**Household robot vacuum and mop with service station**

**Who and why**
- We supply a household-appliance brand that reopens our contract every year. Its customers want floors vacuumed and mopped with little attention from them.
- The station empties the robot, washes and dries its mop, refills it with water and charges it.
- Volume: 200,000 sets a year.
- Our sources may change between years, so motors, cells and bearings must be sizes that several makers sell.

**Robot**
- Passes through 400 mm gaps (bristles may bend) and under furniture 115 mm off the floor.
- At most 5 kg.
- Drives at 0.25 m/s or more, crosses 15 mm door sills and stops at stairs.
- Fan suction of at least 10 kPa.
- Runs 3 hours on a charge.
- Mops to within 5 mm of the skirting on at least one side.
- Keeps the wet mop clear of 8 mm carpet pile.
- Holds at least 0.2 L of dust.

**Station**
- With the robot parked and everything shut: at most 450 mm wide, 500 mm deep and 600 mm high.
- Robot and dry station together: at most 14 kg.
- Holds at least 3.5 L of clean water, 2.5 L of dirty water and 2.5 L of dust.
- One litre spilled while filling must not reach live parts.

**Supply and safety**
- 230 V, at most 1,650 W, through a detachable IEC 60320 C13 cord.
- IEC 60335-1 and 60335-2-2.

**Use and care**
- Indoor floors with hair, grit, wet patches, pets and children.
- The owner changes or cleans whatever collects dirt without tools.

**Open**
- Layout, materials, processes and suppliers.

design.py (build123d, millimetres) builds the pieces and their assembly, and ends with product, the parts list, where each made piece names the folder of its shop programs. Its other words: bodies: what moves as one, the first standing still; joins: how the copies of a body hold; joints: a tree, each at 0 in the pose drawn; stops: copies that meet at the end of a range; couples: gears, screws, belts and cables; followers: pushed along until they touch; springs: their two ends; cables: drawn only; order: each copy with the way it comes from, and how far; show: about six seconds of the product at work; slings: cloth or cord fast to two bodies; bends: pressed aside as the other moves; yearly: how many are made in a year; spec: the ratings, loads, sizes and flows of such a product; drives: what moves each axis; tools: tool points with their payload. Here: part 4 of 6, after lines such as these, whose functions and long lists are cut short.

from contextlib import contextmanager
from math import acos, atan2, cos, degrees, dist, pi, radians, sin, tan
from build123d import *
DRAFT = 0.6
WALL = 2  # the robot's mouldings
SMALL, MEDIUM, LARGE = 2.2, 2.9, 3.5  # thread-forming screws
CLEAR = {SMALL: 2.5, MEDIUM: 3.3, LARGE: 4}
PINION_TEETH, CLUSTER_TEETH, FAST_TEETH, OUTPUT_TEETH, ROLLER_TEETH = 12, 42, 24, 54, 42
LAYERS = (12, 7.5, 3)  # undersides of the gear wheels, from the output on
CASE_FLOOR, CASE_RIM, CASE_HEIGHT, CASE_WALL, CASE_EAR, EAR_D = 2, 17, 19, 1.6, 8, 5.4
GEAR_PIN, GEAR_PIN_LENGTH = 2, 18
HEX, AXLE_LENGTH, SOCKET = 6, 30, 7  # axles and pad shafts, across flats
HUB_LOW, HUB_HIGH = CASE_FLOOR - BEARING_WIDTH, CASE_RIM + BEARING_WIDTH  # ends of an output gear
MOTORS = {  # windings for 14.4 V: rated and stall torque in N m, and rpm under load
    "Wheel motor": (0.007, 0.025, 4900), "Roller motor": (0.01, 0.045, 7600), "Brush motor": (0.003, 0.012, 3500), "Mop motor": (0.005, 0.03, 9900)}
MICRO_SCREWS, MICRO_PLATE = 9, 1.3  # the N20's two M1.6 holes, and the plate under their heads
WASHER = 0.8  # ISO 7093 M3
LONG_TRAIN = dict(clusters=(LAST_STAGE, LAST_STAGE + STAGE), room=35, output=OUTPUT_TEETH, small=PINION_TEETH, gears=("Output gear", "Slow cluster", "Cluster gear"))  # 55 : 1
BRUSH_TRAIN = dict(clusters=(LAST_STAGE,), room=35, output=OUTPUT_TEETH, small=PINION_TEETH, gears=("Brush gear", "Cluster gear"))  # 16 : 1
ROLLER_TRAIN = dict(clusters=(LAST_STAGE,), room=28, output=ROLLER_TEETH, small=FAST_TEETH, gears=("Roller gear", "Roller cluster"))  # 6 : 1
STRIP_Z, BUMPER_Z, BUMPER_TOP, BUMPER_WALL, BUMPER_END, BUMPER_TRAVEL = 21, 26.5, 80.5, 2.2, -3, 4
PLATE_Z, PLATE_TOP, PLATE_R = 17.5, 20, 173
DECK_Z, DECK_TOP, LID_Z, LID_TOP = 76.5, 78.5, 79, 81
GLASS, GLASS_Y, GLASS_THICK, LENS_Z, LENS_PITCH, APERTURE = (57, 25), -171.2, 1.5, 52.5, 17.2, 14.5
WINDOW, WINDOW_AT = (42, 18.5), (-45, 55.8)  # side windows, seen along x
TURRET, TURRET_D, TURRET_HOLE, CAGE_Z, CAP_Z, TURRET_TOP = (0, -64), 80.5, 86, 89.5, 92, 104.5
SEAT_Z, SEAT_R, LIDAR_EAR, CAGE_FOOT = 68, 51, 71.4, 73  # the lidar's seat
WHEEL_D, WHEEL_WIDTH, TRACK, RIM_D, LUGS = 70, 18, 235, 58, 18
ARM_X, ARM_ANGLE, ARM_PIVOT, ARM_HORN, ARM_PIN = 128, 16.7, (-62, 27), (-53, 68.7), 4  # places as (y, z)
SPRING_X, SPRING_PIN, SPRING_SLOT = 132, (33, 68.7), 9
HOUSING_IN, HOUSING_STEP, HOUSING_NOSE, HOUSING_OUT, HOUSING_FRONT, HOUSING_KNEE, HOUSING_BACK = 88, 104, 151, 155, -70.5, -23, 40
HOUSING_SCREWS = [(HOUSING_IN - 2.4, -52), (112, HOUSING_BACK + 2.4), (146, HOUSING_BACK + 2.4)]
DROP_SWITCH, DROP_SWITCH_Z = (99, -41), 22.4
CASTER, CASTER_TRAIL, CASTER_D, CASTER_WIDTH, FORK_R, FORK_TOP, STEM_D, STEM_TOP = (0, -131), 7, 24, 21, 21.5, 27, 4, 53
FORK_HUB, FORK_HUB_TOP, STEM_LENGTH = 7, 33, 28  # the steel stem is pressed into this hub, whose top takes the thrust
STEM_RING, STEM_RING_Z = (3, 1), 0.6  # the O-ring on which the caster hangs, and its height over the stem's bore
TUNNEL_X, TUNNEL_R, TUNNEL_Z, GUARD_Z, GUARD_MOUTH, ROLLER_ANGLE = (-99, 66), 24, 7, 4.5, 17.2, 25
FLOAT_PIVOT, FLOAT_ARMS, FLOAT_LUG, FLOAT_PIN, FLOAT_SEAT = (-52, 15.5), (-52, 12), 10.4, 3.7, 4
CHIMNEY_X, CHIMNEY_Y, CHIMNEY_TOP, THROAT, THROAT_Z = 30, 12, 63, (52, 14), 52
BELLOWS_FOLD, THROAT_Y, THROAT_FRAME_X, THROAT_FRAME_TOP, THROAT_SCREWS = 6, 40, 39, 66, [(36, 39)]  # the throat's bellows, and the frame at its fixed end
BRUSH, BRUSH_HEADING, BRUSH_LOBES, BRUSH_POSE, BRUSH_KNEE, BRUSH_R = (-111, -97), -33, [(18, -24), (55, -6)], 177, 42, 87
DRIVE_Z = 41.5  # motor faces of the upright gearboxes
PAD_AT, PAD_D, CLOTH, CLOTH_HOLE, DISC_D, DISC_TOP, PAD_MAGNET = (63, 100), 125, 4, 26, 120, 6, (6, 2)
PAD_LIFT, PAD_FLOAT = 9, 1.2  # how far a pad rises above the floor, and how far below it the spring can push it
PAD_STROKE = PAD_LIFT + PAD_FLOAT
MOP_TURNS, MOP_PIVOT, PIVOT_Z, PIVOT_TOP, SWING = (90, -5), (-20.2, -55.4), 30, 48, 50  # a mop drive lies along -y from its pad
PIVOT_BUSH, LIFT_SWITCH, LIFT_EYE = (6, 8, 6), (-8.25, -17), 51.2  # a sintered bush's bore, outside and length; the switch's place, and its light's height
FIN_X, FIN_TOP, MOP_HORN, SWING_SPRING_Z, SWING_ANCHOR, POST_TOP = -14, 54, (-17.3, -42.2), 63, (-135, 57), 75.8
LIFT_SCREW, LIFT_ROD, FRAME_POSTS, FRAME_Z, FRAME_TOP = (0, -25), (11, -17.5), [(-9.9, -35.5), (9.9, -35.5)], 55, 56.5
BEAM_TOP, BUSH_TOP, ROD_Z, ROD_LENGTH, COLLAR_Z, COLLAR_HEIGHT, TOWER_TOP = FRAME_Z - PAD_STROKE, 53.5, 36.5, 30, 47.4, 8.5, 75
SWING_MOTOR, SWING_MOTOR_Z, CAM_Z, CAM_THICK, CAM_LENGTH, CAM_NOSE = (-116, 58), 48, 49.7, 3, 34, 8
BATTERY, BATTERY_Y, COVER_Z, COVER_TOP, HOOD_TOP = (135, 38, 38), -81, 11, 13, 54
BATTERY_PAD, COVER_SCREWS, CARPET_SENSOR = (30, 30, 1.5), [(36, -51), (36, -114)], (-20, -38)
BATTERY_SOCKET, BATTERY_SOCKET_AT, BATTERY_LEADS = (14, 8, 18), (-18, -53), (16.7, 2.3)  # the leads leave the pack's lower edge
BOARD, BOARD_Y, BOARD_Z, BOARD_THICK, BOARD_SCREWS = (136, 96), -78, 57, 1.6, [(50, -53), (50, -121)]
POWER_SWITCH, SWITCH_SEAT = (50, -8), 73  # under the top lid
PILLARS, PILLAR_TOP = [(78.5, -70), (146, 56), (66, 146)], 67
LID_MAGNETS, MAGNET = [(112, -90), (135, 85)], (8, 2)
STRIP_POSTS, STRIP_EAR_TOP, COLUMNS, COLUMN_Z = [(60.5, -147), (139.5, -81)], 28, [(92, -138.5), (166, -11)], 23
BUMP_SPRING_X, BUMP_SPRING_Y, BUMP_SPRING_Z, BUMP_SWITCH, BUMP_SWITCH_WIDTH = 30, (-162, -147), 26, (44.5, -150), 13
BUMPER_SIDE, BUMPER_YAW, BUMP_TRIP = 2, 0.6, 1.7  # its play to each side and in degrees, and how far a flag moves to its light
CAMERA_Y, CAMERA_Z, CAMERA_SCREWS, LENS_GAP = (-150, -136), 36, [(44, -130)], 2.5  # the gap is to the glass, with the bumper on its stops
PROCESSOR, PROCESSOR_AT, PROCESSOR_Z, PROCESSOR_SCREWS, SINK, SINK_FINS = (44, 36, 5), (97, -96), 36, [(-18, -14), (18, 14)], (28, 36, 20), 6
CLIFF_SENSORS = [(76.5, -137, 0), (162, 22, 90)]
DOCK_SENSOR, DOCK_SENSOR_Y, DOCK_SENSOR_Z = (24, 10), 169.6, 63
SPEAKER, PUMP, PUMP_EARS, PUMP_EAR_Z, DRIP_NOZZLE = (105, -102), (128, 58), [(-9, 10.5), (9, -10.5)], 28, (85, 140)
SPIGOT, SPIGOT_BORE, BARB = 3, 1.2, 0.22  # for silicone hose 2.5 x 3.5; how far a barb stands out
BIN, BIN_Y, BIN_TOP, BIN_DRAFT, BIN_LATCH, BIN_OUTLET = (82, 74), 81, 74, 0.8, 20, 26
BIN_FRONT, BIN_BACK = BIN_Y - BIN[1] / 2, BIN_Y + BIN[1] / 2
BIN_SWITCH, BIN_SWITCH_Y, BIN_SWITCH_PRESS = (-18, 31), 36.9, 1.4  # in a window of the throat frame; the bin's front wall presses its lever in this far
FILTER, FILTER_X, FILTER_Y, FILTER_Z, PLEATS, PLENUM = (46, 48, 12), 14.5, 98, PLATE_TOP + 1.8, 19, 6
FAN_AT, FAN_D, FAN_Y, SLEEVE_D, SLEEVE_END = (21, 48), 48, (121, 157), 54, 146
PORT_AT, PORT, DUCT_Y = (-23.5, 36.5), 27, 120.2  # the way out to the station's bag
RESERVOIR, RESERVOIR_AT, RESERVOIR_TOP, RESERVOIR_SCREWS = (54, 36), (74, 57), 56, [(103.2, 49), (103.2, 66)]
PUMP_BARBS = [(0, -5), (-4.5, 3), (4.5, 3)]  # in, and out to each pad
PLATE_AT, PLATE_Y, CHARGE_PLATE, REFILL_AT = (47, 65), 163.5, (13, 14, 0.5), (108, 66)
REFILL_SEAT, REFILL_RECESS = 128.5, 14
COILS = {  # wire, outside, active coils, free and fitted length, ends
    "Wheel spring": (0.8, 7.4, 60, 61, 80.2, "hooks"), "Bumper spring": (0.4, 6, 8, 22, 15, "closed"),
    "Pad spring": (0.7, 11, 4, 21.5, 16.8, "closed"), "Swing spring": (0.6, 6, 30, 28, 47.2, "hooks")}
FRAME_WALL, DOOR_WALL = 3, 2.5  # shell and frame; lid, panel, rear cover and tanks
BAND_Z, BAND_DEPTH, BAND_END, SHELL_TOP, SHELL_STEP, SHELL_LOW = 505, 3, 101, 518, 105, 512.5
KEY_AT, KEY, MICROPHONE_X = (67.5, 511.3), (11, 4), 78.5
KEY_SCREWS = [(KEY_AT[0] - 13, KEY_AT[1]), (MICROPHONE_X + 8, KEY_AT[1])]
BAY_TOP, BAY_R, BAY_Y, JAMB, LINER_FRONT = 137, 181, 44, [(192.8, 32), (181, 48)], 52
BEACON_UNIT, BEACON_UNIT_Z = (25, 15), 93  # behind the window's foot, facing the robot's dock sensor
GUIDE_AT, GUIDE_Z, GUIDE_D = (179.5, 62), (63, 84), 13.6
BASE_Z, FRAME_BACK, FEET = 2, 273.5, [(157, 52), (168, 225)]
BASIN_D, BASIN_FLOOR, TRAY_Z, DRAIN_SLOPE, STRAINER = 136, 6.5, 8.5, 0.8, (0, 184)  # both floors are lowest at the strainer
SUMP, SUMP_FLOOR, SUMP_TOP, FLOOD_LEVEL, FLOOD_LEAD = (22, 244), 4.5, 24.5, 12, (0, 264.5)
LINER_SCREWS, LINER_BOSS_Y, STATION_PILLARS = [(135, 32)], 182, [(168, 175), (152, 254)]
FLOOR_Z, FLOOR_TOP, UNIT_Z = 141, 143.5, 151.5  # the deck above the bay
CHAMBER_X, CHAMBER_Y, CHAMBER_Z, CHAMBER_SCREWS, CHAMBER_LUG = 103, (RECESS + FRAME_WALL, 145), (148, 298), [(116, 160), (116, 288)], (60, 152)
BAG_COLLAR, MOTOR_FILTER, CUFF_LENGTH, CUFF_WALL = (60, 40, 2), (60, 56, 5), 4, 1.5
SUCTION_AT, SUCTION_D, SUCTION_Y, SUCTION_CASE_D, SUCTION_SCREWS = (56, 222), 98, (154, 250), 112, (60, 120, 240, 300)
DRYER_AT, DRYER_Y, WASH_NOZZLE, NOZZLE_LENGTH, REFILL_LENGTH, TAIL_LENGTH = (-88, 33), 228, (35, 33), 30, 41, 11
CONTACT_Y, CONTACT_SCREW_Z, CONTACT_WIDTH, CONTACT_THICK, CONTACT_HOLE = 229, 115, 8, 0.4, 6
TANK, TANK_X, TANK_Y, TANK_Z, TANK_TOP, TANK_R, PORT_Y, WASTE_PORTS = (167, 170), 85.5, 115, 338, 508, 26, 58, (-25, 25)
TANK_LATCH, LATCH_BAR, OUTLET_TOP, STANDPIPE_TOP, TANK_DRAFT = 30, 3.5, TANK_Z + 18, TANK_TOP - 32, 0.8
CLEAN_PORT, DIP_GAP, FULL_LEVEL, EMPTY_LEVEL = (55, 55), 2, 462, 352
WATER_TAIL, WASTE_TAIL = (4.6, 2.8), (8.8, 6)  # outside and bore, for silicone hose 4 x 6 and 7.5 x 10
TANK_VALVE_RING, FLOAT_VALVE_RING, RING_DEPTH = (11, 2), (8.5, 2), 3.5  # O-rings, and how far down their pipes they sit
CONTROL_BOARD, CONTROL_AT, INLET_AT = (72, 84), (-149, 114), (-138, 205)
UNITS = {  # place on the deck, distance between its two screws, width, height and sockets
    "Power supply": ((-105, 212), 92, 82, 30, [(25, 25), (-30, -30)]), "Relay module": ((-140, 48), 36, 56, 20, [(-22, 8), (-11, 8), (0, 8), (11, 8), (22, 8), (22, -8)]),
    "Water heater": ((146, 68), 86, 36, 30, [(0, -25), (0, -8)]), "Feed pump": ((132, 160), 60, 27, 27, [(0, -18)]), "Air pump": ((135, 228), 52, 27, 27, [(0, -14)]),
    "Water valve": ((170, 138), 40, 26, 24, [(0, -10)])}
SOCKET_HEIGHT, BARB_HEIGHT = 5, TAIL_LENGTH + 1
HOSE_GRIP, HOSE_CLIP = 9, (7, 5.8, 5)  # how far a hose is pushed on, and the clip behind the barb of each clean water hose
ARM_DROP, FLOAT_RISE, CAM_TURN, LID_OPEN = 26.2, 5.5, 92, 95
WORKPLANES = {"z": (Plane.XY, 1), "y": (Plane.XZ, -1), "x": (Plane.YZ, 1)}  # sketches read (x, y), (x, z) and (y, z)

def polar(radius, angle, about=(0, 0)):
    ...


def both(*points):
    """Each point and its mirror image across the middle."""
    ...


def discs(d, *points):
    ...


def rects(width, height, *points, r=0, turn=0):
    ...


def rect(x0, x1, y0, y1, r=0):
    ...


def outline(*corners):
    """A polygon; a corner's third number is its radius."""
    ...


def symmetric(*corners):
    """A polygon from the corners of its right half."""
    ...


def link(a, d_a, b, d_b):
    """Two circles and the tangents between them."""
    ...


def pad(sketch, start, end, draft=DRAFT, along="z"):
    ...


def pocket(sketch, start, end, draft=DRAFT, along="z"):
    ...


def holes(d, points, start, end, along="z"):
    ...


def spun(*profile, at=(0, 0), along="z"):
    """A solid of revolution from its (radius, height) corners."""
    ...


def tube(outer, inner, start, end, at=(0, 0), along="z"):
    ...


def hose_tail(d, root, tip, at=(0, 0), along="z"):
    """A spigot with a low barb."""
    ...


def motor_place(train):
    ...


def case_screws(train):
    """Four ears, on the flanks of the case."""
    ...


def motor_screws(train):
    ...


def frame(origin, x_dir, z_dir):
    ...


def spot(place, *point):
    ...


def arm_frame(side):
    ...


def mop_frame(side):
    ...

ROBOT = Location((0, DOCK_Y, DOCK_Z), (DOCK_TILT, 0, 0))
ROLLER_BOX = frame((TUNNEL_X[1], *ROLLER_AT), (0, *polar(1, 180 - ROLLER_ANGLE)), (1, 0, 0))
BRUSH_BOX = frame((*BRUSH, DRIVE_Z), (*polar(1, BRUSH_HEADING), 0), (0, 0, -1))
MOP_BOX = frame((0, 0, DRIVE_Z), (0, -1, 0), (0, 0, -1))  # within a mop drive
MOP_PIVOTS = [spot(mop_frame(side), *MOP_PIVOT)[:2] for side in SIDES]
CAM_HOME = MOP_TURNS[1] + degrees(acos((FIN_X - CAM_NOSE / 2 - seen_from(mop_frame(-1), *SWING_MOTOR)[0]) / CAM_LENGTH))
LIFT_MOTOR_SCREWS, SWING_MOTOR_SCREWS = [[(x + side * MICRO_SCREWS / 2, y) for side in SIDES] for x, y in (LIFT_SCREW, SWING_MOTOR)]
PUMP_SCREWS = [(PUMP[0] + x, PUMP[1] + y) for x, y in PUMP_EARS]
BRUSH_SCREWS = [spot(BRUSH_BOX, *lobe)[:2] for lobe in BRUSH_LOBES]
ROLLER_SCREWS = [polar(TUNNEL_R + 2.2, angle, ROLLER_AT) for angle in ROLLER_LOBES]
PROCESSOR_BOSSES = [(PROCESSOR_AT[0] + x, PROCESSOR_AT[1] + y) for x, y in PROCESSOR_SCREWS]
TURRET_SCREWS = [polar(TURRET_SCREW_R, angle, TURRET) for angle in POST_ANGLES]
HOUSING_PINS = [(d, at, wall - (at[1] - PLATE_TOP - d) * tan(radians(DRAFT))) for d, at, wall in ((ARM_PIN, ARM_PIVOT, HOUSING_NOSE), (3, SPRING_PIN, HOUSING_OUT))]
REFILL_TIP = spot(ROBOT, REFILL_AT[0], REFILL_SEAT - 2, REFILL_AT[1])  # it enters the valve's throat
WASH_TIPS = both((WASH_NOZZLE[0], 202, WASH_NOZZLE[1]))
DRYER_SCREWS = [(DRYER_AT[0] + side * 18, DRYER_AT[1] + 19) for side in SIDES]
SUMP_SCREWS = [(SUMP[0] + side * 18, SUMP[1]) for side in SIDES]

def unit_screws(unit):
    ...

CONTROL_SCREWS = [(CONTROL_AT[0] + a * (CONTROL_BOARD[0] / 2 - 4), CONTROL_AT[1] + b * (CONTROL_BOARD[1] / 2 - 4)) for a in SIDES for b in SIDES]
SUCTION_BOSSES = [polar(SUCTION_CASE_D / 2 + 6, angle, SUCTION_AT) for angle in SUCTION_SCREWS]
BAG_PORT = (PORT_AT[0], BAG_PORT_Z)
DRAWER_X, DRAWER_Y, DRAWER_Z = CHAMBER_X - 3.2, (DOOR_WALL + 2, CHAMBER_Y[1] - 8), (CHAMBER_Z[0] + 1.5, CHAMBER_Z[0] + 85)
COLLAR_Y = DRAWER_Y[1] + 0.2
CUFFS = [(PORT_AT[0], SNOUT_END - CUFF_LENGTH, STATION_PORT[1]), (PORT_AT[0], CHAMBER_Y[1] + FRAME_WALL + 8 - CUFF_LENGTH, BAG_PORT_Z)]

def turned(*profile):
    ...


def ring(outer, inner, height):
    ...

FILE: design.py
def make_processor_module():
    with BuildPart() as module:
        pad(rects(*PROCESSOR[:2], r=2) - discs(CLEAR[MEDIUM], *PROCESSOR_SCREWS), 0, BOARD_THICK, 0)
        pad(rects(SINK[0], SINK[1] - 4, r=1), BOARD_THICK, PROCESSOR[2], 0)  # shield
        pad(rects(5, 10, (-18.5, -2), (-18.5, 11)), BOARD_THICK, PROCESSOR[2], 0)  # sockets for the camera and the main board
    return module.part


def make_camera_glass():
    with BuildPart() as glass:
        pad(rects(*GLASS, (0, LENS_Z - 0.5), r=2), GLASS_Y, GLASS_Y + GLASS_THICK, 0, "y")
    return glass.part


def make_wall_sensor():
    with BuildPart() as sensor:
        pad(rects(18, 12, r=1), 0, 3.5, 0)
    return sensor.part


def sensor_snaps(half, flange):
    """A flange that lies on the chassis, and two barbs under it."""
    pad(flange, PLATE_TOP, PLATE_TOP + 0.7, 0)
    pad(symmetric((half + 0.55, PLATE_Z - 0.05), (half - 0.2, PLATE_Z - 2)), -1.5, 1.5, 0, "y")


def make_cliff_sensor():
    with BuildPart() as sensor:
        pad(rects(16, 8), PLATE_Z - 2, PLATE_TOP + 6, 0)
        sensor_snaps(8, rects(18, 10))
        pocket(rects(4.5, 4.5, *both((4, 0))), PLATE_Z - 2, PLATE_Z, 0)  # emitter and receiver
    return sensor.part


def make_carpet_sensor():
    with BuildPart() as sensor:
        pad(discs(14), COVER_Z + 0.5, PLATE_TOP + 8, 0)
        sensor_snaps(7, discs(17))
    return sensor.part


def make_bump_switch():
    with BuildPart() as switch:
        pad(rects(BUMP_SWITCH_WIDTH, 5), PLATE_Z - 2, STRIP_EAR_TOP + 1, 0)
        sensor_snaps(BUMP_SWITCH_WIDTH / 2, rects(BUMP_SWITCH_WIDTH + 2, 5))
        pocket(rects(2 * BUMPER_SIDE + 2.4, 6), STRIP_Z - 0.4, STRIP_EAR_TOP + 1, 0)
    return switch.part


def make_lift_switch():
    """It hangs from z = 0, with its slot toward +x."""
    with BuildPart() as switch:
        pad(rects(6, 7) - rect(-0.4, 4, -1.1, 1.1), 0, LIFT_EYE - FRAME_Z - 1.5, 0)
    return switch.part


def make_battery_socket():
    """The pack's plug goes in from below, where the bottom cover opens."""
    width, depth, height = BATTERY_SOCKET
    with BuildPart() as socket_body:
        pad(rects(width, depth), PLATE_Z - 2, PLATE_TOP + height, 0)
        sensor_snaps(width / 2, rects(width + 2, depth + 2))
        pocket(rect(1.5 - width / 2, width / 2 - 1.5, -depth / 2, depth / 2 - 1), PLATE_Z - 2, PLATE_Z, 0)
        pocket(rects(width - 3, depth - 2), PLATE_Z, PLATE_TOP + 2, 0)
    return socket_body.part


def make_dock_sensor():
    """Two receivers either side of a sender, behind a dark face."""
    width, height = DOCK_SENSOR
    with BuildPart() as sensor:
        pad(rects(width, height, r=1), 0, 3, 0, "y")
        pad(rects(width + 4, height + 3, r=1), 0, -4, 0, "y")
    return sensor.part


def make_drop_switch():
    with BuildPart() as switch:
        pad(rects(12.8, 5.8), 0, 6.5, 0)
    return switch.part


def make_drop_lever(pressed=0):
    with BuildPart() as lever:
        pad(outline((-6, 6.5), (-4.5, 6.5), (10, 9.1 - pressed), (10, 9.3 - pressed), (-4.5, 6.7), (-6, 6.7)), -2, 2, 0, "y")
    return lever.part


def make_power_switch():
    with BuildPart() as switch:
        pad(rects(15, 10.5, r=1), 0, 1.6, 0)
        pad(outline((-5.5, 1.6), (5.5, 1.6), (5, 5), (0, 3), (-5.5, 2.4)), -3.5, 3.5, 0, "y")
        pad(rects(13.6, 8.8), 0, -10, 0)
        pad(outline((-7.3, -1.55), (7.3, -1.55), (6.7, -5), (-6.7, -5)), -2, 2, 0, "y")  # snaps
        pad(rects(0.6, 3.6, *both((2.5, 0))), -10, -15, 0)
    return switch.part


def make_speaker():
    return turned((0, 1.2), (11, 0), (14, 0), (14, 3), (8, 3.5), (8, 6), (0, 6))


def make_battery():
    with BuildPart() as pack:
        pad(rects(*BATTERY[1:], (0, BATTERY[2] / 2), r=8), -BATTERY[0] / 2, BATTERY[0] / 2, 0, "x")
    return pack.part


def make_fan_housing():
    """Along y from its inlet."""
    length, radius = FAN_Y[1] - FAN_Y[0], FAN_D / 2
    with BuildPart() as fan:
        add(spun((13, 0), (radius, 0), (radius, length), (0, length), (0, 22), (2.05, 22), (2.05, 14), (12, 14),
                 (12, length - 1.5), (radius - 1.5, length - 1.5), (radius - 1.5, 1.5), (13, 1.5), along="y"))
        pocket(rect(SLEEVE_END - FAN_Y[0] + 1, length - 2, -14, 14), 14, radius + 1, 0, "x")  # outlet
    return fan.part


def impeller(radius, shaft_end):
    with BuildPart() as wheel:
        add(spun((0, 4), (3, 4), (6, 11), (radius, 11.5), (radius, 13), (2, 13), (2, shaft_end), (0, shaft_end), along="y"))
        pad([rects(radius - 8, 1, polar(radius / 2 + 3.2, 40 * k), turn=40 * k + 25) for k in range(9)], 3, 12, 0, "y")
    return wheel.part


def make_fan_impeller():
    return impeller(FAN_D / 2 - 4, 21.9)


def make_suction_housing():
    length, radius = SUCTION_Y[1] - SUCTION_Y[0], SUCTION_D / 2
    with BuildPart() as fan:
        add(spun((16, 0), (radius, 0, 4), (radius, length, 4), (0, length), (0, 40), (2.05, 40), (2.05, 14),
                 (28, 14), (28, length - 2), (radius - 2, length - 2), (radius - 2, 2), (16, 2), along="y"))
        holes(6.5, [polar(32.5, 30 * k) for k in range(12)], length - 3, length, "y")
    return fan.part


def make_suction_impeller():
    return impeller(SUCTION_D / 2 - 5, 39.9)


def make_bin_filter():
    """Its frame is a wedge, to the drafts of the bin's guides and wall."""
    # The mesh before its pleats isn't drawn
    width, height, thick = FILTER
    wedge = outline((0, 0), (thick, 0), (thick + height * tan(radians(BIN_DRAFT)), height), (-height * tan(radians(DRAFT)), height))
    with BuildPart() as cassette:
        pad(wedge, -width / 2, width / 2, 0, "x")
        pocket(rects(1.1, height - 6, *[(2 * k - PLEATS + 1, height / 2) for k in range(PLEATS)]), -1, thick - 1, 0, "y")
    return cassette.part


def make_hose_clip():
    # Its ears aren't drawn
    return ring(*HOSE_CLIP)


def make_water_pump():
    with BuildPart() as pump:
        add(spun((0, 0), (9, 0), (9, 22), (9.5, 22), (9.5, 34), (0, 34)))
        pad(link(PUMP_EARS[0], 7, PUMP_EARS[1], 7) - discs(CLEAR[MEDIUM], *PUMP_EARS), PUMP_EAR_Z - PLATE_TOP, PUMP_EAR_Z - PLATE_TOP + 1.5, 0)
        pad(discs(SPIGOT, *PUMP_BARBS) - discs(1.8, *PUMP_BARBS), 34, 40, 0)
        pad(rects(4, 6, (0, 10)), 10, 15, 0)  # socket
    return pump.part


def make_refill_valve():
    """Its flange lies on y = 0, outside the skirt. The funnel catches a nozzle that is 3 off, and the throat seals on its cone."""
    with BuildPart() as valve:
        add(hose_tail(SPIGOT, -6, -11, along="y"))
        add(spun((0, -6), (3.3, -6), (4.6, -WALL - 0.6), (4.6, -WALL), (4.15, -WALL), (4.15, 0), (6.5, 0), (6.5, 5), (0, 5), along="y"))
        add(spun((0, -11), (0.9, -11), (0.9, -5.5), (1.5, -5), (1.5, 0.5), (5.2, 5), (0, 5), along="y"), mode=Mode.SUBTRACT)
    return valve.part


def unit_barbs(unit, ports):
    return [((k - (ports - 1) / 2) * 9, UNITS[unit][1] / 2 - 14) for k in range(ports)]


def deck_unit(unit, round_body=False, ports=0):
    """A unit on a foot with two screw holes, along y, with its sockets on top."""
    _, apart, width, height, sockets = UNITS[unit]
    length = apart - 10
    with BuildPart() as part:
        pad(rects(12, apart + 8, r=3) - discs(CLEAR[MEDIUM], (0, apart / 2), (0, -apart / 2)), 0, 1.5, 0)
        if round_body:
            pad(rects(width, height, (0, height / 2 + 1), r=3), length / 2 - 20, length / 2, 0, "y")
            pad(discs(width - 2, (0, height / 2 + 1)), -length / 2, length / 2 - 20, 0, "y")
        else:
            pad(rects(width, length, r=2), 1, height + 1, 0)
        pad(rects(9, 7, *sockets, r=1), height - 2, height + SOCKET_HEIGHT, 0)
        if ports:
            add([hose_tail(WATER_TAIL[0], height + 1, height + BARB_HEIGHT, at) for at in unit_barbs(unit, ports)])
            holes(WATER_TAIL[1], unit_barbs(unit, ports), height + 1, height + BARB_HEIGHT)
    return part.part


def make_power_supply():
    return deck_unit("Power supply")


def make_relay_module():
    return deck_unit("Relay module")


def make_water_heater():
    return deck_unit("Water heater", ports=3)


def make_feed_pump():
    return deck_unit("Feed pump", round_body=True, ports=2)


def make_air_pump():
    return deck_unit("Air pump", round_body=True, ports=2)


def make_water_valve():
    return deck_unit("Water valve", ports=3)


def make_dryer():
    """Blower and heater in one case, with its mouth on y = 0. The heater sits in the rising duct, above any spray."""
    with BuildPart() as dryer:
        pad(rect(-25, 25, -7.5, 12, r=2), 0, 30, 0, "y")
        pad(rect(-25, 25, 10, 24, r=2) - discs(CLEAR[MEDIUM], *both((18, 19))), 0, 1.5, 0, "y")
        pad([discs(50, (0, 50)), rect(-12, 12, 10, 50)], 8, 30, 0, "y")
        pocket([rects(44, 10, r=1)], 0, 24, 0, "y")
        holes(28, [(0, 50)], 18, 30, "y")
    return dryer.part


def make_beacon():
    with BuildPart() as beacon:
        pad(rects(*BEACON_UNIT), 0, 5, 0, "y")
    return beacon.part


def make_key_module():
    face = BAND_DEPTH + 8
    with BuildPart() as module:
        pad(rect(KEY_SCREWS[0][0] - 4, KEY_SCREWS[1][0] + 4, KEY_AT[1] - 4.5, KEY_AT[1] + 4.5, r=1) - discs(CLEAR[SMALL], *KEY_SCREWS), face, face + 1.2, 0, "y")
        pad(rects(6, 6, KEY_AT), face, face - 3.5, 0, "y")
        pad([discs(3.5, KEY_AT), discs(6, (MICROPHONE_X + 0.2, KEY_AT[1]))], face, BAND_DEPTH + WALL + 1.5, 0, "y")
    return module.part


def make_mains_inlet():
    """IEC 60320 C14 with a fuse drawer, snapped into a cut-out of 27.4 x 31.4."""
    with BuildPart() as inlet:
        pad(rects(30.5, 34.5, r=2), 0, 2.5, 0, "y")
        pad(rects(27.3, 31.3, r=1), 0, -18, 0, "y")
        pad(rects(28.4, 12), -DOOR_WALL - 0.05, -DOOR_WALL - 2, 0, "y")
        pocket(rects(24, 16, (0, 5), r=3), 2.5, -14, 0, "y")
        pad(rects(2, 4, (0, 7), *both((7, 3))), -14, -2, 0, "y")
        pad(rects(0.8, 4.8, (0, 7), *both((7, 3))), -18, -24, 0, "y")
    return inlet.part


def make_dust_bag():
    low, back = DRAWER_Z[0] + WALL, DRAWER_Y[1] - 4
    with BuildPart() as bag:
        pad(rect(-96, 96, low, CHAMBER_Z[1] - 6, r=12), DRAWER_Y[0] + 4.5, back, 0, "y")
        pocket(rect(-95, 95, low + 1, CHAMBER_Z[1] - 7, r=11), DRAWER_Y[0] + 5.5, back - 1, 0, "y")
        pad(discs(38, BAG_PORT), back - 0.5, COLLAR_Y, 0, "y")
        pad(rects(*BAG_COLLAR[:2], BAG_PORT, r=2), COLLAR_Y, COLLAR_Y + BAG_COLLAR[2], 0, "y")
        holes(35, [BAG_PORT], back - 2, COLLAR_Y, "y")
        holes(32.4, [BAG_PORT], COLLAR_Y, COLLAR_Y + BAG_COLLAR[2], "y")  # the collar's rubber lip grips the spigot
    return bag.part


def pipe_valve(head, height, plug_d, ring_size):
    """A valve's head, and its plug with the groove for an O-ring."""
    groove, plug, inner = ring_size[0] / 2 + 0.15, plug_d / 2, ring_size[0] / 2 - 1.3
    return turned((0, height), (head / 2, height), (head / 2, 0), (plug, 0), (plug, 1.35 - RING_DEPTH), (groove, 1.35 - RING_DEPTH), (groove, -1.35 - RING_DEPTH),
                  (plug, -1.35 - RING_DEPTH), (plug - 0.3, -2 * RING_DEPTH), (inner, -2 * RING_DEPTH), (inner, height - 2), (0, height - 2))


def make_tank_valve():
    """It draws through a skirt that reaches nearly to the tank's floor."""
    with BuildPart() as valve:
        add(pipe_valve(26, 10, 14.3, TANK_VALVE_RING))
        add(tube(26, 23, TANK_Z + DOOR_WALL + DIP_GAP - OUTLET_TOP, 0))
    return valve.part


def make_float_valve():
    return pipe_valve(22, 20, 11.8, FLOAT_VALVE_RING)


def make_level_sensor():
    with BuildPart() as sensor:
        pad(rects(20, 10, r=2), 0, 4, 0)
    return sensor.part

def coil(spring):
    wire, outer, _, _, fitted, _ = COILS[spring]
    return ring(outer, outer - 2 * wire, fitted)


def make_wheel_spring():
    return coil("Wheel spring")


def make_bumper_spring():
    return coil("Bumper spring")


def make_pad_spring():
    return coil("Pad spring")


def make_swing_spring():
    return coil("Swing spring")


def magnet(d, height):
    return turned((0, 0), (d / 2 - 0.15, 0), (d / 2, 0.2), (d / 2, height - 0.2), (d / 2 - 0.15, height), (0, height))


def make_foot():
    return turned((0, -BASE_Z), (8.4, -BASE_Z), (10, 0), (0, 0))


# ---------------------------------------------------------------- keeping the lists of copies, joins, joints and steps

STATION = Location()
HANDS = {1: "left", -1: "right"}
WAYS = {"+x": (1, 0, 0), "-x": (-1, 0, 0), "+y": (0, 1, 0), "-y": (0, -1, 0), "+z": (0, 0, 1), "-z": (0, 0, -1)}
TAPPING = {SMALL: "Small screw", MEDIUM: "Medium screw", LARGE: "Large screw"}
PLACES, BODIES, STEPS = {}, {"station": []}, [[]]
JOINS, JOINTS, STOPS, COUPLES, FOLLOWERS, SPRINGS, BENDS, SLINGS, DRIVES, TOOLS = ([] for _ in range(10))


def heading(place, way):
    return tuple((place * Location(WAYS.get(way, way))).position - place.position)


def at_each(place, points, height, way="+z"):
    """Places at sketch points and a height along one of a frame's axes, with their z pointing that way."""
    plane, sign = WORKPLANES[way[1]]
    upright = (way[0] == "+") == (sign > 0)
    return [place * plane.location * Location((*point, sign * height), (0 if upright else 180, 0, 0)) for point in points]


def copy_of(piece, body, place):
    PLACES.setdefault(piece, []).append(place)
    name = f"{piece}-{len(PLACES[piece])}"
    BODIES.setdefault(body, []).append(name)
    return name


def fit(piece, body, *places, way="+z", travel=100, join=None, unit=None):
    """Copies on a body, brought from that way of their own place; unit is the moving part that comes with them."""
    names = [copy_of(piece, body, place) for place in places]
    if join:
        JOINS.extend([name, join[1], join[0]] for name in names)
    if unit:
        names.append(copy_of(*unit, places[0]))
    STEPS[-1].append({"put": names, "from": heading(places[0], way), "travel": travel} if STEPS[-1] else {"put": names})
    return names[0] if len(names) == 1 else names


def screw(size, body, place, points, face, way="+z"):
    return fit(TAPPING.get(size, size), body, *at_each(place, points, face, way), travel=40)


def screw_with_washer(size, body, place, points, face, way="+z"):
    fit("Washer", body, *at_each(place, points, face, way), travel=40)
    return screw(size, body, place, points, face + WASHER * (1 if way[0] == "+" else -1), way)


@contextmanager
def group(name, place, way="+z", travel=100, path=None):
    """What is built aside, and then brought from that way, or by the moves of a path."""
    STEPS.append([])
    yield
    steps = STEPS.pop()
    STEPS[-1] += [{"group": name, "steps": steps}, {"put": ["@" + name]} | ({"path": path} if path else {"from": heading(place, way), "travel": travel})]


def joint(body, kind, on, place, axis="+z", at=(0, 0, 0), **more):
    JOINTS.append({"name": body, "type": kind, "on": on, "moves": body, "at": spot(place, *at), "axis": heading(place, axis), **more})


def drive(body, motor, rated, peak, speed):
    DRIVES.append({"joint": body, "by": motor, "rated": rated, "peak": peak, "speed": speed})


def spring(piece, start_body, end_body, place, **step):
    name = fit(piece, start_body, place, **step)
    SPRINGS.append({"copy": name, "from": [start_body, spot(place, 0, 0, 0)], "to": [end_body, spot(place, 0, 0, COILS[piece][4])]})


def placed(part, piece):
    return [place * part for place in PLACES[piece]]


# ---------------------------------------------------------------- the robot's drives

def ratio(train):
    return train["output"] / train["small"] * (CLUSTER_TEETH / PINION_TEETH) ** len(train["clusters"])


def fit_gearbox(name, carrier, box, train, case, cover, winding, case_place=None, turn=0, plain=False):
    """Builds a gearbox whose output is the body of that name; gives its case and motor."""
    wheels = [(name, 0, 0, turn)]  # body, x, z and the angle of a tooth
    meshes = [(train["output"], train["small"])] + [(CLUSTER_TEETH, PINION_TEETH)] * len(train["clusters"])
    places = [*zip(train["clusters"], LAYERS[1:]), (motor_place(train), LAYERS[len(train["clusters"])] - 0.5)]
    for k, ((x, z), (large, small)) in enumerate(zip(places, meshes), 1):
        wheels.append((f"{name} rotor" if k == len(places) else f"{name} cluster {k}", x, z, 180 + (180 - wheels[-1][3] * large) / small))
    at = lambda x, z, angle=0: box * Location((x, 0, z), (0, 0, angle))
    rotor, x, z, angle = wheels[-1]

    case = fit(case, carrier, case_place or box)
    motor = fit(winding, carrier, at(x, 0), way="-z", unit=(winding + " shaft", rotor))
    screw("Motor screw", carrier, box, motor_screws(train), CASE_FLOOR)  # a 370 can takes no more than 2 mm of screw
    gears = [fit("Motor pinion", rotor, at(x, z, angle), join=("press", motor[1]))]
    fit("Gear pin", carrier, *[at(x, CASE_HEIGHT - GEAR_PIN_LENGTH) for x in train["clusters"]], join=("press", case))
    bearings = [] if plain else [fit("Bearing outer ring", carrier, at(0, HUB_LOW), join=("press", case), unit=("Bearing inner ring", name))]
    for piece, (body, x, z, angle) in zip(train["gears"][::-1], wheels[-2::-1]):
        gears.insert(0, fit(piece, body, at(x, z, angle)))
    with group(name + " cover", box):
        cover = fit(cover, carrier, box)
        if not plain:
            bearings.append(fit("Bearing outer ring", carrier, at(0, CASE_RIM), way="-z", join=("press", cover), unit=("Bearing inner ring", name)))
    screw(SMALL, carrier, box, case_screws(train), CASE_HEIGHT)

    JOINS.extend([inner, gears[0], "press"] for _, inner in bearings)
    for body, x, _, _ in wheels:
        joint(body, "hinge", carrier, at(x, LAYERS[0]))
    for k, (large, small) in enumerate(meshes):
        COUPLES.append({"follows": wheels[k + 1][0], "drive": wheels[k][0], "ratio": -large / small, "between": [gears[k + 1], gears[k]]})
    (rated, stall, rpm), gain = MOTORS[winding], ratio(train) * 0.92 ** len(meshes)  # a stage passes 92% on
    drive(name, motor, round(rated * gain, 3), round(stall * gain, 2), round(6 * rpm / ratio(train)))
    return case, motor


def fit_axle(body, place):
    fit("Hexagon axle", body, place * Location((0, 0, HUB_HIGH - AXLE_LENGTH)))


def fit_wheel(side, hand, chassis):
    box, arm, wheel = ROBOT * arm_frame(side), f"{hand} arm", f"{hand} wheel"
    lever = fit("Drop switch", "robot", ROBOT * Location((side * DROP_SWITCH[0], DROP_SWITCH[1], DROP_SWITCH_Z), (0, 0, 90 - 90 * side)),
                join=("glue", chassis), unit=("Drop lever", "robot"))[1]
    with group(f"{hand} wheel module", ROBOT):
        case, motor = fit_gearbox(wheel, arm, box, LONG_TRAIN, f"{hand.title()} wheel arm", f"{hand.title()} arm cover", "Wheel motor")
        fit_axle(wheel, box)
        screw_with_washer("Axle screw", wheel, box, [(0, 0)], HUB_HIGH)
        with group(wheel, box, "-z"):
            hub = fit("Wheel hub", wheel, box * Location((0, 0, TRACK / 2 - ARM_X)))
            fit("Tyre", wheel, box * Location((0, 0, TRACK / 2 - ARM_X)), join=("overmould", hub))
        screw("Axle screw", wheel, box, [(0, 0)], HUB_HIGH - AXLE_LENGTH - WALL, "-z")
        housing = fit(f"{hand.title()} wheel housing", "robot", ROBOT)
        for pin, (_, at, face) in zip(("Arm pin", "Spring pin"), HOUSING_PINS):
            fit(pin, "robot", *at_each(ROBOT, [at], side * face, "+x" if side > 0 else "-x"), join=("press", housing))
        # It presses the wheel down with 5.7 N, and with 4 N on a step of 14. The wheel carries 7 N while mopping, so that the arm stays on its stop.
        spring("Wheel spring", "robot", arm, *at_each(ROBOT, [(side * SPRING_X, SPRING_PIN[1])], SPRING_PIN[0] - 1.5, "-y"), way=(0, 1, 0))
        slant = polar(1, -degrees(atan2(HOUSING_OUT - HOUSING_NOSE, 32)))
        on_wall = (HOUSING_NOSE + HOUSING_OUT) / 2 - (WINDOW_AT[1] - PLATE_TOP) * tan(radians(DRAFT)) / slant[0]
        facing = frame((side * on_wall, -36, WINDOW_AT[1]), (-side * slant[1], slant[0], 0), (side * slant[0], slant[1], tan(radians(DRAFT))))
        fit("Wall sensor", "robot", ROBOT * facing, join=("glue", housing))
    screw(MEDIUM, "robot", ROBOT, [(side * x, y) for x, y in HOUSING_SCREWS], PLATE_Z, "-z")
    joint(arm, "hinge", "robot", ROBOT, "-x", (side * ARM_X, *ARM_PIVOT), range=[0, ARM_DROP], lifted=True, after=ON_THE_FLOOR)
    STOPS.extend([{"joint": arm, "at": 0, "between": [case, housing]}, {"joint": arm, "at": ARM_DROP, "between": [case, chassis]}])
    BENDS.append([lever, motor[0]])


def fit_caster():
    place = ROBOT * Location(CASTER)
    axle = lambda x: at_each(place, [(-CASTER_TRAIL, CASTER_D / 2)], x, "+x")[0]
    with group("caster", ROBOT, "-z"):
        fork = fit("Caster fork", "caster", place)
        fit("Caster wheel", "caster wheel", axle(0), way="-y")
        fit("Caster pin", "caster", axle(-16), join=("press", fork))
        stem = fit("Caster stem", "caster", place * Location((0, 0, STEM_TOP)), join=("press", fork))
    fit("Stem ring", "caster", place * Location((0, 0, STEM_TOP + STEM_RING_Z)), travel=40, join=("press", stem))
    joint("caster", "hinge", "robot", place, at=(0, 0, FORK_HUB_TOP))
    joint("caster wheel", "hinge", "caster", axle(0))


def fit_roller():
    box, float_body = ROBOT * ROLLER_BOX, "roller float"
    along = box * Location((0, 0, -TUNNEL_X[1]))
    with group("roller module", ROBOT, "-z"):
        housing = fit("Roller housing", float_body, ROBOT)
        with group("roller", ROBOT, "-z"):
            core = fit("Roller core", "roller", along)
            fit("Roller vanes", "roller", along, join=("overmould", core))
            plug = fit("Roller plug", "roller", along, way="-z", join=("weld", core))
            pin = fit("Roller pin", "roller", along * Location((0, 0, TUNNEL_X[0] + 0.8)), way="-z", join=("press", plug))
            with group("bearing cap", along, "-z"):
                cap = fit("Bearing cap", float_body, along)
                _, inner = fit("Small outer ring", float_body, along * Location((0, 0, TUNNEL_X[0] + WALL - 0.8)), join=("press", cap), unit=("Small inner ring", "roller"))
            JOINS.append([inner, pin, "press"])
        with group("roller gearbox", box):
            fit_gearbox("roller", float_body, box, ROLLER_TRAIN, "Roller case", "Roller cover", "Roller motor")
        screw(MEDIUM, float_body, ROBOT, ROLLER_SCREWS, TUNNEL_X[1] + CASE_FLOOR, "+x")
        with group("roller guard", ROBOT, "-z"):
            guard = fit("Roller guard", float_body, ROBOT)
            fit("Floor blade", float_body, ROBOT, way="-z", join=("glue", guard))
        JOINS.append([guard, housing, "snap"])
    throat = fit("Throat", float_body, ROBOT, way="+y", travel=20, join=("glue", housing))
    with group("throat frame", ROBOT, path=[heading(ROBOT, move) for move in ((0, WALL + 0.5, 0), (0, 0, 60))]):
        inlet = fit("Throat frame", "robot", ROBOT)
        fit("Inlet lip", "robot", ROBOT * Location((0, THROAT_Y + WALL, THROAT_Z)), way="+y", join=("glue", inlet))
    screw(MEDIUM, "robot", ROBOT, both(*THROAT_SCREWS), PLATE_Z, "-z")
    upright = ROBOT * frame((BIN_SWITCH[0], BIN_SWITCH_Y, BIN_SWITCH[1]), (0, 0, -1), (0, 1, 0))
    _, lever = fit("Bin switch", "robot", upright, travel=20, join=("glue", inlet), unit=("Bin lever", "robot"))
    BENDS.append([lever, "Bin-1"])
    JOINS.append([throat, inlet, "glue"])
    SLINGS.append([throat, float_body, "robot"])
    joint(float_body, "hinge", "robot", ROBOT, "+x", (0, *FLOAT_PIVOT), range=[0, FLOAT_RISE])
    STOPS.extend([{"joint": float_body, "at": 0, "between": [housing, "Bottom cover-1"]}, {"joint": float_body, "at": FLOAT_RISE, "between": [housing, "Chassis-1"]}])


def fit_side_brush():
    box, turn = ROBOT * BRUSH_BOX, BRUSH_HEADING - BRUSH_POSE
    axle = box * Rotation(0, 0, turn) * Location((0, 0, HUB_LOW + HUB_HIGH), (180, 0, 0))
    with group("side brush gearbox", ROBOT):
        fit_gearbox("side brush", "robot", box, BRUSH_TRAIN, "Brush case", "Brush cover", "Brush motor", turn=turn, plain=True)
        fit_axle("side brush", axle)
        screw_with_washer("Axle screw", "side brush", axle, [(0, 0)], HUB_HIGH)
    screw(MEDIUM, "robot", ROBOT, BRUSH_SCREWS, DRIVE_Z)
    with group("side brush", ROBOT, "-z"):
        hub = fit("Brush hub", "side brush", ROBOT * Location(BRUSH, BRUSH_POSE))
        # The arms are moulded over their tufts
        tufts = [fit("Bristle tuft", "side brush", ROBOT * Location(BRUSH, BRUSH_POSE + 120 * k), way="+x", travel=20, join=("glue", hub)) for k in range(3)]
    screw("Brush screw", "side brush", axle, [(0, 0)], HUB_HIGH - AXLE_LENGTH - WALL, "-z")
    BENDS.extend([tuft, "Ramp-1"] for tuft in tufts)


def fit_mop(side, hand, carrier):
    """On the floor the collar stands clear of the beam, and the spring presses the pad down with 3 N."""
    place, gear, pad_body, lift = ROBOT * mop_frame(side), f"{hand} pad", f"{hand} pad float", f"{hand} lift"
    with group(f"{hand} mop drive", ROBOT):
        case, _ = fit_gearbox(gear, carrier, place * MOP_BOX, LONG_TRAIN, "Mop case", "Mop cover", "Mop motor", case_place=place)
        for z, way in ((PIVOT_Z, "-z"), (PIVOT_TOP - PIVOT_BUSH[2], "+z")):
            fit("Pivot bush", carrier, place * Location((*MOP_PIVOT, z)), way=way, travel=20, join=("press", case))
        fit("Pad shaft", pad_body, place * Location((0, 0, CLOTH - PAD_FLOAT), -90))
        fit("Lift rod", carrier, place * Location((*LIFT_ROD, ROD_Z)), join=("press", case))
        with group(f"{hand} beam", place):
            beam = fit("Lift beam", lift, place)
            nut = fit("Lift nut", lift, place * Location((*LIFT_SCREW, DRIVE_Z)), way="-z", join=("press", beam))
        collar = fit("Lift collar", pad_body, place * Location((0, 0, COLLAR_Z)))
        screw("Axle screw", pad_body, place, [(0, 0)], COLLAR_Z + 2)
        fit("Thrust washer", pad_body, place * Location((0, 0, COLLAR_Z + COLLAR_HEIGHT)))
        spring("Pad spring", carrier, pad_body, *at_each(place, [(0, 0)], TOWER_TOP - 1.5, "-z"), way="-z")
        with group(f"{hand} lift frame", place):
            lift_frame = fit("Lift frame", carrier, place)
            lift_motor = fit("Lift motor", carrier, *at_each(place, [LIFT_SCREW], FRAME_TOP, "-z"), way="-z", unit=("Lift screw", f"{lift} screw"))
            screw("Micro screw", carrier, place, LIFT_MOTOR_SCREWS, FRAME_TOP - MICRO_PLATE, "-z")
            fit("Lift switch", carrier, place * Location((*LIFT_SWITCH, FRAME_Z)), way="-z", join=("glue", lift_frame))
        screw(SMALL, carrier, place, FRAME_POSTS, FRAME_TOP)
    fit("Pivot sleeve", "robot", place * Location((*MOP_PIVOT, PIVOT_Z)))
    screw_with_washer("Pivot screw", "robot", place, [MOP_PIVOT], PIVOT_TOP + 0.2)
    joint(pad_body, "slide", gear, place, at=(0, 0, PIVOT_Z), range=[0, PAD_STROKE])
    joint(lift, "slide", carrier, place, at=(*LIFT_ROD, BUSH_TOP), range=[0, PAD_STROKE])
    joint(f"{lift} screw", "hinge", carrier, place, at=(*LIFT_SCREW, FRAME_TOP))
    STOPS.extend([{"joint": lift, "at": 0, "between": [beam, case]}, {"joint": lift, "at": PAD_STROKE, "between": [beam, lift_frame]}])
    FOLLOWERS.append({"joint": pad_body, "between": [collar, beam], "toward": -1})
    COUPLES.append({"follows": f"{lift} screw", "drive": lift, "ratio": -360 / 0.5, "between": [lift_motor[1], nut]})
    drive(lift, lift_motor, 20, 60, 6)  # 6 mN m at 720 rpm on M3, which passes 27% on
    return case


def fit_pad(side, hand):
    place, body = ROBOT * mop_frame(side) * Location((0, 0, -PAD_FLOAT), -90), f"{hand} pad float"
    with group(f"{hand} pad", place, "-z"):
        disc = fit("Pad disc", body, place)
        holder = fit("Pad magnet", body, place * Location((0, 0, CLOTH - PAD_MAGNET[1])), join=("glue", disc))
        tape = fit("Hook tape", body, place * Location((0, 0, CLOTH)), way="-z", join=("glue", disc))
        fit("Pad cloth", body, place, way="-z", join=("linked", tape))  # loops in hooks
    JOINS.append([holder, BODIES[body][0], "magnet"])
    TOOLS.append({"on": disc, "at": spot(place, 0, 0, 0), "payload_kg": 0.06})  # a soaked cloth


def fit_swing_drive(case, chassis):
    """The spring and the pad's own drag on the floor draw the right mop drive out. The cam pushes it home, and its gearing doesn't run back."""
    place = ROBOT * Location(SWING_MOTOR, CAM_HOME)
    motor = fit("Swing motor", "robot", ROBOT * Location((*SWING_MOTOR, SWING_MOTOR_Z)), way="-z", unit=("Swing shaft", "swing cam"))
    PLACES["Swing shaft"] = [place * Location((0, 0, SWING_MOTOR_Z))]
    screw("Micro screw", "robot", ROBOT, SWING_MOTOR_SCREWS, SWING_MOTOR_Z + MICRO_PLATE)
    cam = fit("Swing cam", "swing cam", place, join=("press", motor[1]))
    toward = Vector(spot(mop_frame(-1), *MOP_HORN)) - Vector(SWING_ANCHOR)
    spring("Swing spring", "robot", "swing", ROBOT * frame(Vector(*SWING_ANCHOR, SWING_SPRING_Z) + toward.normalized() * 1.92, (0, 0, 1), toward), way="+x")
    joint("swing", "hinge", "robot", ROBOT, at=(*MOP_PIVOTS[1], PIVOT_Z), range=[0, SWING])
    joint("swing cam", "hinge", "robot", place, at=(0, 0, SWING_MOTOR_Z), range=[0, CAM_TURN], after=ON_THE_FLOOR)
    STOPS.extend({"joint": "swing cam", "at": end, "between": [cam, chassis]} for end in (0, CAM_TURN))
    FOLLOWERS.append({"joint": "swing", "between": [case, cam], "toward": 1})
    drive("swing cam", motor, 0.1, 0.25, 180)


# ---------------------------------------------------------------- building the robot

def fit_sensors(chassis):
    for x, y, turn in CLIFF_SENSORS:
        fit("Cliff sensor", "robot", *[ROBOT * Location(at, turn) for at in both((x, y))], join=("snap", chassis))
    fit("Bump switch", "robot", *at_each(ROBOT, both(BUMP_SWITCH), 0), join=("snap", chassis))
    fit("Carpet sensor", "robot", ROBOT * Location(CARPET_SENSOR), join=("snap", chassis))
    fit("Battery socket", "robot", ROBOT * Location(BATTERY_SOCKET_AT), join=("snap", chassis))
    fit("Speaker", "robot", ROBOT * Location((*SPEAKER, PLATE_TOP)), join=("glue", chassis))


def fit_air_and_water():
    with group("reservoir", ROBOT):
        reservoir = fit("Reservoir", "robot", ROBOT)
        fit("Reservoir lid", "robot", ROBOT, join=("weld", reservoir))
    screw(MEDIUM, "robot", ROBOT, RESERVOIR_SCREWS, PLATE_Z, "-z")
    fit("Water pump", "robot", ROBOT * Location((*PUMP, PLATE_TOP)))
    screw(MEDIUM, "robot", ROBOT, PUMP_SCREWS, PUMP_EAR_Z + 1.5)
    inlet = ROBOT * Location((FAN_AT[0], FAN_Y[0], FAN_AT[1]))
    with group("fan", ROBOT):
        fan = fit("Fan housing", "robot", inlet, unit=("Fan impeller", "fan"))
        fit("Fan sleeve", "robot", ROBOT, way="-y", join=("press", fan[0]))
    joint("fan", "hinge", "robot", inlet, "+y", (0, 18, 0))
    drive("fan", fan, 0.01, 0.02, 6 * 48000)
    fit("Dust outlet", "robot", ROBOT)


def fit_bumper():
    strip = fit("Bumper strip", "bumper", ROBOT)
    fit("Bumper washer", "robot", *at_each(ROBOT, both(*STRIP_POSTS), STRIP_EAR_TOP + 0.3), travel=40)
    screw(MEDIUM, "robot", ROBOT, both(*STRIP_POSTS), STRIP_EAR_TOP + 1.3)
    for place in at_each(ROBOT, both((BUMP_SPRING_X, BUMP_SPRING_Z)), BUMP_SPRING_Y[1], "-y"):
        spring("Bumper spring", "robot", "bumper", place, way="+y")
    # It floats in its diamond slots: a hit on one side moves that flag further, and a hit on a flank wedges it back. The joint leaves out the shift to the side
    joint("bumper", "turn-slide", "robot", ROBOT, "+y", (0, STRIP_POSTS[0][1], STRIP_Z), about=heading(ROBOT, "+z"),
          range={"slide": [0, BUMPER_TRAVEL], "turn": [-BUMPER_YAW, BUMPER_YAW]})
    STOPS.extend({"joint": "bumper.slide", "at": end, "between": [strip, "Chassis-1"]} for end in (0, BUMPER_TRAVEL))


def fit_robot_skin():
    with group("upper shell", ROBOT):
        shell = fit("Upper shell", "robot", ROBOT)
        fit("Charging plate", "robot", *[ROBOT * frame((x, PLATE_Y, z), (-1, 0, 0), (0, 1, 0)) for x, z in both(PLATE_AT)], join=("glue", shell))
        fit("Power switch", "robot", ROBOT * Location((*POWER_SWITCH, SWITCH_SEAT)), join=("snap", shell))
        fit("Dock sensor", "robot", ROBOT * Location((0, DOCK_SENSOR_Y, DOCK_SENSOR_Z)), way="-y", travel=20, join=("glue", shell))
        held = fit("Magnet", "robot", *at_each(ROBOT, both(*LID_MAGNETS), LID_Z - 2 * MAGNET[1]), join=("glue", shell))
    screw(MEDIUM, "robot", ROBOT, both(*PILLARS), PILLAR_TOP - WALL, "-z")
    # Its hose is drawn out through the skirt and pushed on first.
    fit("Refill valve", "robot", ROBOT * Location((REFILL_AT[0], REFILL_SEAT, REFILL_AT[1])), way="+y", travel=30, join=("press", shell))
    with group("bumper", ROBOT):
        bumper = fit("Bumper", "bumper", ROBOT)
        with group("bezel", ROBOT, "+y"):
            bezel = fit("Bezel", "bumper", ROBOT)
            fit("Camera glass", "bumper", ROBOT, way="-y", join=("glue", bezel))
        JOINS.append([bezel, bumper, "glue"])
        fit("Left window", "bumper", ROBOT, way="-x", join=("glue", bumper))
        fit("Right window", "bumper", ROBOT, way="+x", join=("glue", bumper))
    screw(SMALL, "bumper", ROBOT, both(*COLUMNS), STRIP_Z, "-z")

    turret = ROBOT * Location(TURRET)
    lidar = fit("Lidar base", "robot", turret, unit=("Lidar head", "lidar"))
    with group("turret", ROBOT):
        cage = fit("Turret cage", "robot", turret)
        fit("Turret cap", "robot", turret, join=("weld", cage))
    screw(MEDIUM, "robot", ROBOT, TURRET_SCREWS, CAGE_FOOT + WALL)
    joint("lidar", "hinge", "robot", turret, at=(0, 0, DECK_Z))
    drive("lidar", lidar, 0.004, 0.015, 6 * 300)

    with group("bin", ROBOT):
        dust_bin = fit("Bin", "robot", ROBOT)
        leaning = lambda x, y, z, rise: ROBOT * Location((x, y, z), (-BIN_DRAFT, 0, 0)) * Location((0, 0, rise))
        fit("Bin flap", "robot", leaning(PORT_AT[0], BIN_BACK, BIN_TOP, PORT_AT[1] - BIN_TOP), way="+y", join=("glue", dust_bin))
        with group("filter", ROBOT):
            cassette = fit("Bin filter", "robot", ROBOT * Location((FILTER_X, FILTER_Y, FILTER_Z)))
            fit("Filter gasket", "robot", leaning(FILTER_X, FILTER_Y + FILTER[2], FILTER_Z, FILTER[1] / 2 + 0.1), way="+y", join=("glue", cassette))
        with group("bin lid", ROBOT):
            lid = fit("Bin lid", "robot", ROBOT)
            fit("Bin gasket", "robot", ROBOT, way="-z", join=("press", lid))
        JOINS.append([lid, dust_bin, "snap"])
    with group("top lid", ROBOT):
        lid = fit("Top lid", "robot", ROBOT)
        holders = fit("Magnet", "robot", *at_each(ROBOT, both(*LID_MAGNETS), LID_Z, "-z"), join=("glue", lid))
    JOINS.extend([a, b, "magnet"] for a, b in zip(holders, held))


def build_robot():
    chassis = fit("Chassis", "robot", ROBOT)
    fit_sensors(chassis)
    fit_caster()
    fit_roller()
    fit("Battery pad", "robot", *at_each(ROBOT, both((35, BATTERY_Y)), HOOD_TOP - WALL, "-z"), join=("glue", chassis))
    fit("Battery", "robot", ROBOT * Location((0, BATTERY_Y, COVER_TOP)), way="-z")
    fit("Bottom cover", "robot", ROBOT, way="-z")
    screw(MEDIUM, "robot", ROBOT, both(*COVER_SCREWS), PLATE_Z - WALL, "-z")
    fit_bumper()
    for side, hand in HANDS.items():
        fit_wheel(side, hand, chassis)
    fit_side_brush()
    fit_mop(1, "left", "robot")
    fit_swing_drive(fit_mop(-1, "right", "swing"), chassis)
    fit_air_and_water()
    fit("Camera module", "robot", ROBOT)
    screw(MEDIUM, "robot", ROBOT, both(*CAMERA_SCREWS), CAMERA_Z + WALL)
    with group("processor", ROBOT):
        module = fit("Processor module", "robot", ROBOT * Location((*PROCESSOR_AT, PROCESSOR_Z)))
        fit("Heat sink", "robot", ROBOT * Location((*PROCESSOR_AT, PROCESSOR_Z + PROCESSOR[2])), join=("glue", module))
    screw(MEDIUM, "robot", ROBOT, PROCESSOR_BOSSES, PROCESSOR_Z + BOARD_THICK)
    fit("Main board", "robot", ROBOT * Location((0, BOARD_Y, BOARD_Z)))
    screw(MEDIUM, "robot", ROBOT, both(*BOARD_SCREWS), BOARD_Z + BOARD_THICK)
    fit_robot_skin()
    for side, hand in HANDS.items():
        fit_pad(side, hand)


# ---------------------------------------------------------------- building the station

def fit_clips(place, points, tip, way="+z"):
    """A clip round each hose, between the barb and the root of its spigot."""
    fit("Hose clip", "station", *[at * Location((0, 0, 0.5 - HOSE_GRIP)) for at in at_each(place, points, tip, way)], travel=12)


def fit_bay(base):
    fit("Foot", "station", *at_each(STATION, both(*FEET), BASE_Z), way="-z", join=("glue", base))
    # This sensor stops the feed pump before the basin runs over.
    lean = tan(radians(2))
    fit("Level sensor", "station", frame((SUMP[0], SUMP[1] + 12 + FRAME_WALL + (FLOOD_LEVEL - BASE_Z) * lean, FLOOD_LEVEL), (1, 0, 0), (0, 1, -lean)), way="+y", join=("glue", base))
    fit("Sump cover", "station", STATION)
    screw(MEDIUM, "station", STATION, SUMP_SCREWS, SUMP_TOP + WALL)
    tray = fit("Wash tray", "station", STATION, join=("rests", base))
    fit("Strainer", "station", Location(STRAINER), join=("rests", tray))
    for hand, at in zip(HANDS.values(), both(GUIDE_AT)):
        fit("Guide roller", f"{hand} guide", Location(at))
        joint(f"{hand} guide", "hinge", "station", Location((*at, GUIDE_Z[0])))
    screw_with_washer(SMALL, "station", STATION, both(GUIDE_AT), GUIDE_Z[1] + 0.3)
    with group("liner", STATION, travel=150):
        liner = fit("Bay liner", "station", STATION)
        window = fit("Beacon window", "station", STATION, way="+y", join=("glue", liner))
        fit("Beacon", "station", Location((0, BAY_Y + BAY_R + FRAME_WALL + 1.2, BEACON_UNIT_Z)), way="+y", join=("glue", window))
        for piece, tips, length in (("Refill nozzle", [REFILL_TIP], REFILL_LENGTH), ("Nozzle", WASH_TIPS, NOZZLE_LENGTH)):
            fit(piece, "station", *[frame(tip, (1, 0, 0), (0, 1, 0)) for tip in tips], join=("glue", liner))
            fit_clips(STATION, [(x, z) for x, _, z in tips], tips[0][1] + length + TAIL_LENGTH, "+y")
        fit("Charging contact", "station", *[frame((x, CONTACT_Y, z + CONTACT_HOLE), (0, 0, -1), (0, 1, 0)) for x, z in both((PLATE_AT[0], CONTACT_SCREW_Z))],
            way=(-0.44, 0, 0.9))
        screw(SMALL, "station", STATION, both((PLATE_AT[0], CONTACT_SCREW_Z)), CONTACT_Y + CONTACT_THICK, "+y")
        fit("Port seal", "station", STATION, way="-y", join=("press", liner))
        fit("Dryer", "station", Location((DRYER_AT[0], DRYER_Y, DRYER_AT[1])), way="+y")
        screw(MEDIUM, "station", STATION, DRYER_SCREWS, DRYER_Y + 1.5, "+y")
    screw(LARGE, "station", STATION, both(*LINER_SCREWS), LINER_BOSS_Y + 3, "+y")

def fit_machinery():
    fit("Station deck", "station", STATION)
    screw(LARGE, "station", STATION, both(*STATION_PILLARS), FLOOR_TOP)
    with group("bag chamber", STATION, "-y", 200):
        chamber = fit("Bag chamber", "station", STATION)
        fit("Motor filter", "station", *at_each(STATION, [SUCTION_AT], CHAMBER_Y[1], "-y"), travel=150, join=("press", chamber))
    screw(LARGE, "station", STATION, both(CHAMBER_LUG), CHAMBER_Y[1] + 15, "+y")
    inlet = Location((SUCTION_AT[0], SUCTION_Y[0], SUCTION_AT[1]))
    with group("suction fan", STATION, "+y", 150):
        fan = fit("Suction housing", "station", inlet, unit=("Suction impeller", "suction fan"))
        for y, way in ((SUCTION_Y[0] - 6, "+y"), (SUCTION_Y[1] + 6, "-y")):
            fit("Suction mount", "station", *at_each(STATION, [SUCTION_AT], y, way), way="-z", join=("press", fan[0]))
        fit("Suction case", "station", STATION, way="+y", travel=150)
    screw(LARGE, "station", STATION, SUCTION_BOSSES, CHAMBER_Y[1] + 12 + FRAME_WALL, "+y")
    joint("suction fan", "hinge", "station", inlet, "+y", (0, 25, 0))
    drive("suction fan", fan, 0.12, 0.25, 6 * 32000)
    with group("dust duct", STATION, "+y", 150):
        half = fit("Right duct half", "station", Location((PORT_AT[0], 0)))
        fit("Left duct half", "station", Location((PORT_AT[0], 0)), way="-x", join=("weld", half))
        cuffs = fit("Duct cuff", "station", *map(Location, CUFFS), way="-y", travel=20, join=("glue", half))
    JOINS.extend([cuff, snout, "press"] for cuff, snout in zip(cuffs, ("Bay liner-1", chamber)))
    for unit, (at, *_) in UNITS.items():
        fit(unit, "station", Location((*at, UNIT_Z)), travel=200)
        screw(MEDIUM, "station", STATION, unit_screws(unit), UNIT_Z + 1.5)
    for unit, ports in (("Feed pump", 2), ("Water valve", 3), ("Water heater", 3)):
        fit_clips(Location((*UNITS[unit][0], UNIT_Z)), unit_barbs(unit, ports), UNITS[unit][3] + BARB_HEIGHT)
    fit("Control board", "station", Location((*CONTROL_AT, UNIT_Z)), travel=200)
    screw(MEDIUM, "station", STATION, CONTROL_SCREWS, UNIT_Z + BOARD_THICK)
